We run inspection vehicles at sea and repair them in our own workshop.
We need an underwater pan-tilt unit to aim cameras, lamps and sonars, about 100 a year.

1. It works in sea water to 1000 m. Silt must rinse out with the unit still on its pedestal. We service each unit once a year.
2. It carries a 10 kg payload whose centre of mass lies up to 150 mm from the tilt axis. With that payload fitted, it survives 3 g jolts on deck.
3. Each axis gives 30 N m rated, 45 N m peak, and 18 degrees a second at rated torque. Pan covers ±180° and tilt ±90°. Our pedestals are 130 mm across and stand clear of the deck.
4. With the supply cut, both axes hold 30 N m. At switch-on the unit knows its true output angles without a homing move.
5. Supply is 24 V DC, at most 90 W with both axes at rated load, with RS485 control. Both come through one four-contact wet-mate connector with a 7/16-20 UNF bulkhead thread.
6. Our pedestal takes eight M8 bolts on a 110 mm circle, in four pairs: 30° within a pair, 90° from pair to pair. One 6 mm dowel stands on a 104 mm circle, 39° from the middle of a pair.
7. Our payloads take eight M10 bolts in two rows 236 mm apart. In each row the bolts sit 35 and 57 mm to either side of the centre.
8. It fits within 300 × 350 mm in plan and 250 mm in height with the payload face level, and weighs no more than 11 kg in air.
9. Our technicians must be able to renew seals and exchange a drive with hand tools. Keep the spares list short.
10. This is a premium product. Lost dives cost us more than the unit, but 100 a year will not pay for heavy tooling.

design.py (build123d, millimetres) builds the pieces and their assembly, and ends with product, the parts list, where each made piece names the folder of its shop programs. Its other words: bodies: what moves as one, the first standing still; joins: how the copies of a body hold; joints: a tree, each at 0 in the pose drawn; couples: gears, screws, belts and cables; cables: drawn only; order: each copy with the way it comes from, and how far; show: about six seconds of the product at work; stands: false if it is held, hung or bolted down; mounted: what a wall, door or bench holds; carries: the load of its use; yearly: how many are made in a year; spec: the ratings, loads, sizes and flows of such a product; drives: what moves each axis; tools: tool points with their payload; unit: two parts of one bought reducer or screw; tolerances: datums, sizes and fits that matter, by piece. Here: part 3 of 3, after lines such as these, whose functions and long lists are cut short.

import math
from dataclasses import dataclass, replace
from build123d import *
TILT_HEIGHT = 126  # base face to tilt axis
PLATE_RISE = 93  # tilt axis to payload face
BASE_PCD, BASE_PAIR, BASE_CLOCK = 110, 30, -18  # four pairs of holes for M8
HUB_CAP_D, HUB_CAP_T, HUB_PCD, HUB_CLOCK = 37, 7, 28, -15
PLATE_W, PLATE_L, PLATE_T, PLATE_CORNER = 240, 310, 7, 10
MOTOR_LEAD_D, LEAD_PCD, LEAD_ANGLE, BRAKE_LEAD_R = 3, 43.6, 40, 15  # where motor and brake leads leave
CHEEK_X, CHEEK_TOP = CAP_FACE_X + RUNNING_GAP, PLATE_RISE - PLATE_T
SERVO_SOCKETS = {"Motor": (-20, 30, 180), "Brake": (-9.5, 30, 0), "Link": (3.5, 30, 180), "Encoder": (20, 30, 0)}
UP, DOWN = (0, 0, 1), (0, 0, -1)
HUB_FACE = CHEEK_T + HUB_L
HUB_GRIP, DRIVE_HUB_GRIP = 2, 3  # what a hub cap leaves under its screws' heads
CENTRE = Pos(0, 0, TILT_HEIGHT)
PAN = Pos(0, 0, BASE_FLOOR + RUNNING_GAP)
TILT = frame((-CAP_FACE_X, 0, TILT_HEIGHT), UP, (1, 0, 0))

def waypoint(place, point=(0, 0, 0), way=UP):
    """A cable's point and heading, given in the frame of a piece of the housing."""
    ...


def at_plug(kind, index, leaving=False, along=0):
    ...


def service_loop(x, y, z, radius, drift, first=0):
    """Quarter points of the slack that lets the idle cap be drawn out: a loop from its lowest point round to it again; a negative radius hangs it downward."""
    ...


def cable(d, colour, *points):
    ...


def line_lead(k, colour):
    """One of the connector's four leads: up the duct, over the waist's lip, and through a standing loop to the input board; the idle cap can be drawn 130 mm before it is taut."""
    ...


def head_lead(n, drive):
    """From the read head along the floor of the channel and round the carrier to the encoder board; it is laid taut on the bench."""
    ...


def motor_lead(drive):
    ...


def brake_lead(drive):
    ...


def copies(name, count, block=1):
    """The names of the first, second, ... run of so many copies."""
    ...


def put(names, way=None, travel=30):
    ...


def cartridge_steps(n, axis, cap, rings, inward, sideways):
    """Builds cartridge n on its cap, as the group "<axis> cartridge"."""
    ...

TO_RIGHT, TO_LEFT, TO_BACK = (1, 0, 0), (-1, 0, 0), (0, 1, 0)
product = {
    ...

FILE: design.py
    # Rails
    #   24 V, 3.4 A (6 A with both axes at peak): vehicle, bulkhead connector, red and black 18 AWG leads, input board J1, 7 A fuse, reverse-polarity switch, surge clamp
    #   24 V, 1.7 A (3 A at peak) an axis: input board J2 and J3, grey link cable (2 x 20 AWG, and 4 x 26 AWG for the bus and the leak signal), servo board J1
    #   3.3 V, 0.15 A: a step-down converter on the input board and on each servo board
    #   5 V, 0.06 A of 0.2: the step-down converter in each bridge, for the read head
    #   RS485: white and green leads, input board J1, isolated transceiver U1
    # Loads, alike for pan (servo board 1) and tilt (servo board 2)
    #   motor, 2 A rms (2.8 at peak, with crests of 4): 8 A bridge U2, J2, orange cable (3 x 22 AWG)
    #   brake, 0.3 A to open, then 0.15: switch Q1 with its diode, pulsed to half voltage once the brake is open, J3, blue cable (2 x 26 AWG)
    #   motor encoder, 15 mA: the controller's SPI, J4, black cable (8 x 30 AWG)
    #   output encoder's read head, 60 mA: the same SPI, encoder board J2, thin black cable (6 x 30 AWG)
    # Stop: the vehicle cuts the 24 V; the bridges go dead and both brakes close.
    # Pan reads alike at +180 and -180: the servo board's FRAM keeps the last angle, and at switch-on the board takes the turn nearest to it.
    "cables": [
        *[line_lead(k, colour) for k, colour in enumerate(("red", "black", "white", "green"))],
        *[head_lead(n, drive) for n, drive in enumerate((PAN, TILT))],
        cable(3.4, "grey", at_plug("Link", 2, leaving=True), waypoint(CENTRE, (29, 14, 31), (0, 1, -0.2)), waypoint(CENTRE, (44, 32, 20), (1, 0.1, -1)), at_plug("Link", 0)),
        cable(3.4, "grey", at_plug("Link", 3, leaving=True), waypoint(CENTRE, (29, -15, -12), (0, -1, 0.4)), at_plug("Link", 1)),
        cable(MOTOR_LEAD_D, "orange", *motor_lead(PAN), *service_loop(30, 25, 4, -12, 5, first=-1), at_plug("Motor", 0)),
        cable(2, "blue", brake_lead(PAN), *service_loop(27, 6, 16, -10, 6, first=-1), at_plug("Brake", 0)),
        cable(2.4, "black", at_plug("Encoder", 2, leaving=True), *service_loop(15, 17, 22, -11, 6, first=-1), at_plug("Encoder", 0)),
        cable(MOTOR_LEAD_D, "orange", *motor_lead(TILT), *service_loop(14, -14, 15, 13, -5), at_plug("Motor", 1)),
        cable(2, "blue", brake_lead(TILT), *service_loop(10, -2, 15, 13, -5), at_plug("Brake", 1)),
        cable(2.4, "black", at_plug("Encoder", 3, leaving=True), *service_loop(22, -15, 9, -13, -6), at_plug("Encoder", 1)),
    ],
    "order": [
        *cartridge_steps(1, "pan", "Pan cap-1", copies("Column O-ring", 2), UP, TO_RIGHT),
        *cartridge_steps(2, "tilt", "Drive cap-1", copies("Barrel O-ring", 2), TO_RIGHT, UP),
        *[{"group": f"servo {n}", "steps": [put(f"Servo board-{n}"), put([f"{kind} socket-{n}" for kind in SERVO_SOCKETS], TO_LEFT)]} for n in (1, 2)],
        {"group": "input", "steps": [put("Input board-1"), put(["Line socket-1", "Link socket-3", "Link socket-4"], TO_LEFT)]},
        {"group": "connector", "steps": [
            put(["Connector body-1", "Connector insert-1", "Locking sleeve-1", *copies("Connector contact", 4)]),
            put("Connector O-ring-1", TO_LEFT),
        ]},
        {"group": "idle side", "steps": [put("Idle cheek-1"), put("Idle bush-1", TO_LEFT, 60), put(copies("Plate dowel", 2, 2), UP)]},
        {"group": "drive side", "steps": [put("Drive cheek-1"), put(copies("Plate dowel", 2), UP), put("Anode-3", TO_LEFT), put("Anode screw-3", TO_LEFT)]},
        {"group": "base", "steps": [put("Base flange-1"), put("Anode-1", UP), put("Anode screw-1", UP)]},
        put("Housing-1"),
        put("Cap dowel-1", DOWN), put("Cap dowel-2", TO_LEFT), put("Cap dowel-3", TO_RIGHT),
        put("@connector", TO_RIGHT, 45),
        put("@pan cartridge", DOWN, 120),
        put(copies("Column screw", 8), DOWN),
        put("@tilt cartridge", TO_LEFT, 110),
        put(copies("Barrel screw", 8), TO_LEFT, 45),
        put("Desiccant-1", TO_RIGHT, 70),
        # Leads get their plugs once they are threaded through, and are plugged in with the cap held before the barrel
        {"group": "electronics", "steps": [
            put("Idle cap-1"),
            *[step for k, board in enumerate(("@servo 1", "@servo 2", "@input")) for step in (put(copies("Board spacer", 4, k + 1), TO_LEFT, 40), put(board, TO_LEFT))],
            put(copies("Board screw", 4), TO_LEFT),
            *[put(ring, TO_LEFT, 45) for ring in copies("Barrel O-ring", 2, 2)],
            put(["Line plug-1", *copies("Link plug", 4), *copies("Motor plug", 2), *copies("Brake plug", 2), *copies("Encoder plug", 2)], TO_LEFT, 45),
        ]},
        put("@electronics", TO_RIGHT, 60),
        put(copies("Barrel screw", 8, 2), TO_RIGHT, 55),
        *[put(name, TO_BACK) for name in ("Relief valve O-ring-1", "Relief valve-1", "Anode-2", "Anode screw-2")],
        put("@base", DOWN, 35),
        put(copies("Base screw", 4), DOWN),
        put("@drive side", TO_LEFT, 50),
        put("Drive hub cap-1", TO_LEFT),
        put(copies("Drive hub screw", 4), TO_LEFT, 35),
        put("Thrust washer-1", TO_RIGHT),
        put("@idle side", TO_RIGHT, 60),
        put("Idle hub cap-1", TO_RIGHT),
        put(copies("Idle hub screw", 4), TO_RIGHT),
        put("Payload plate-1", UP),
        put(copies("Plate screw", 20), UP),
        {"put": copies("Plate nut", 20), "path": [[0, 0, -8], [0, -220, 0]]},
    ],
    "show": [
        {"move": {"pan": -95, "tilt": 50}, "seconds": 1.5},
        {"move": {"pan": 95}, "seconds": 2},
        {"move": {"tilt": -45}, "seconds": 1.5},
        {"move": {"pan": 0, "tilt": 0}, "seconds": 1.5},
    ],
    "stands": False,  # bolted to a pedestal as wide as the base: past 74 degrees of tilt the plate dips below the base face, by 29 mm at 90
    "mounted": ["Base flange-1"],
    "spec": {
        "grams": 8500,
        "size": [2 * (CHEEK_X + HUB_FACE) + HUB_CAP_T + DRIVE_HUB_GRIP + 6, PLATE_L, TILT_HEIGHT + PLATE_RISE],
        "volts": 24, "watts": 90, "ip": 68,
        "mates": [["Base flange-1", f"PCD {BASE_PCD}"]],
        "loads": [
            {"joint": "pan", "newton_metres": 30},
            {"joint": "tilt", "newton_metres": 30},
            {"in": "Housing-1", "bar": 100},  # the sea at 1000 m presses from outside
        ],
    },
}
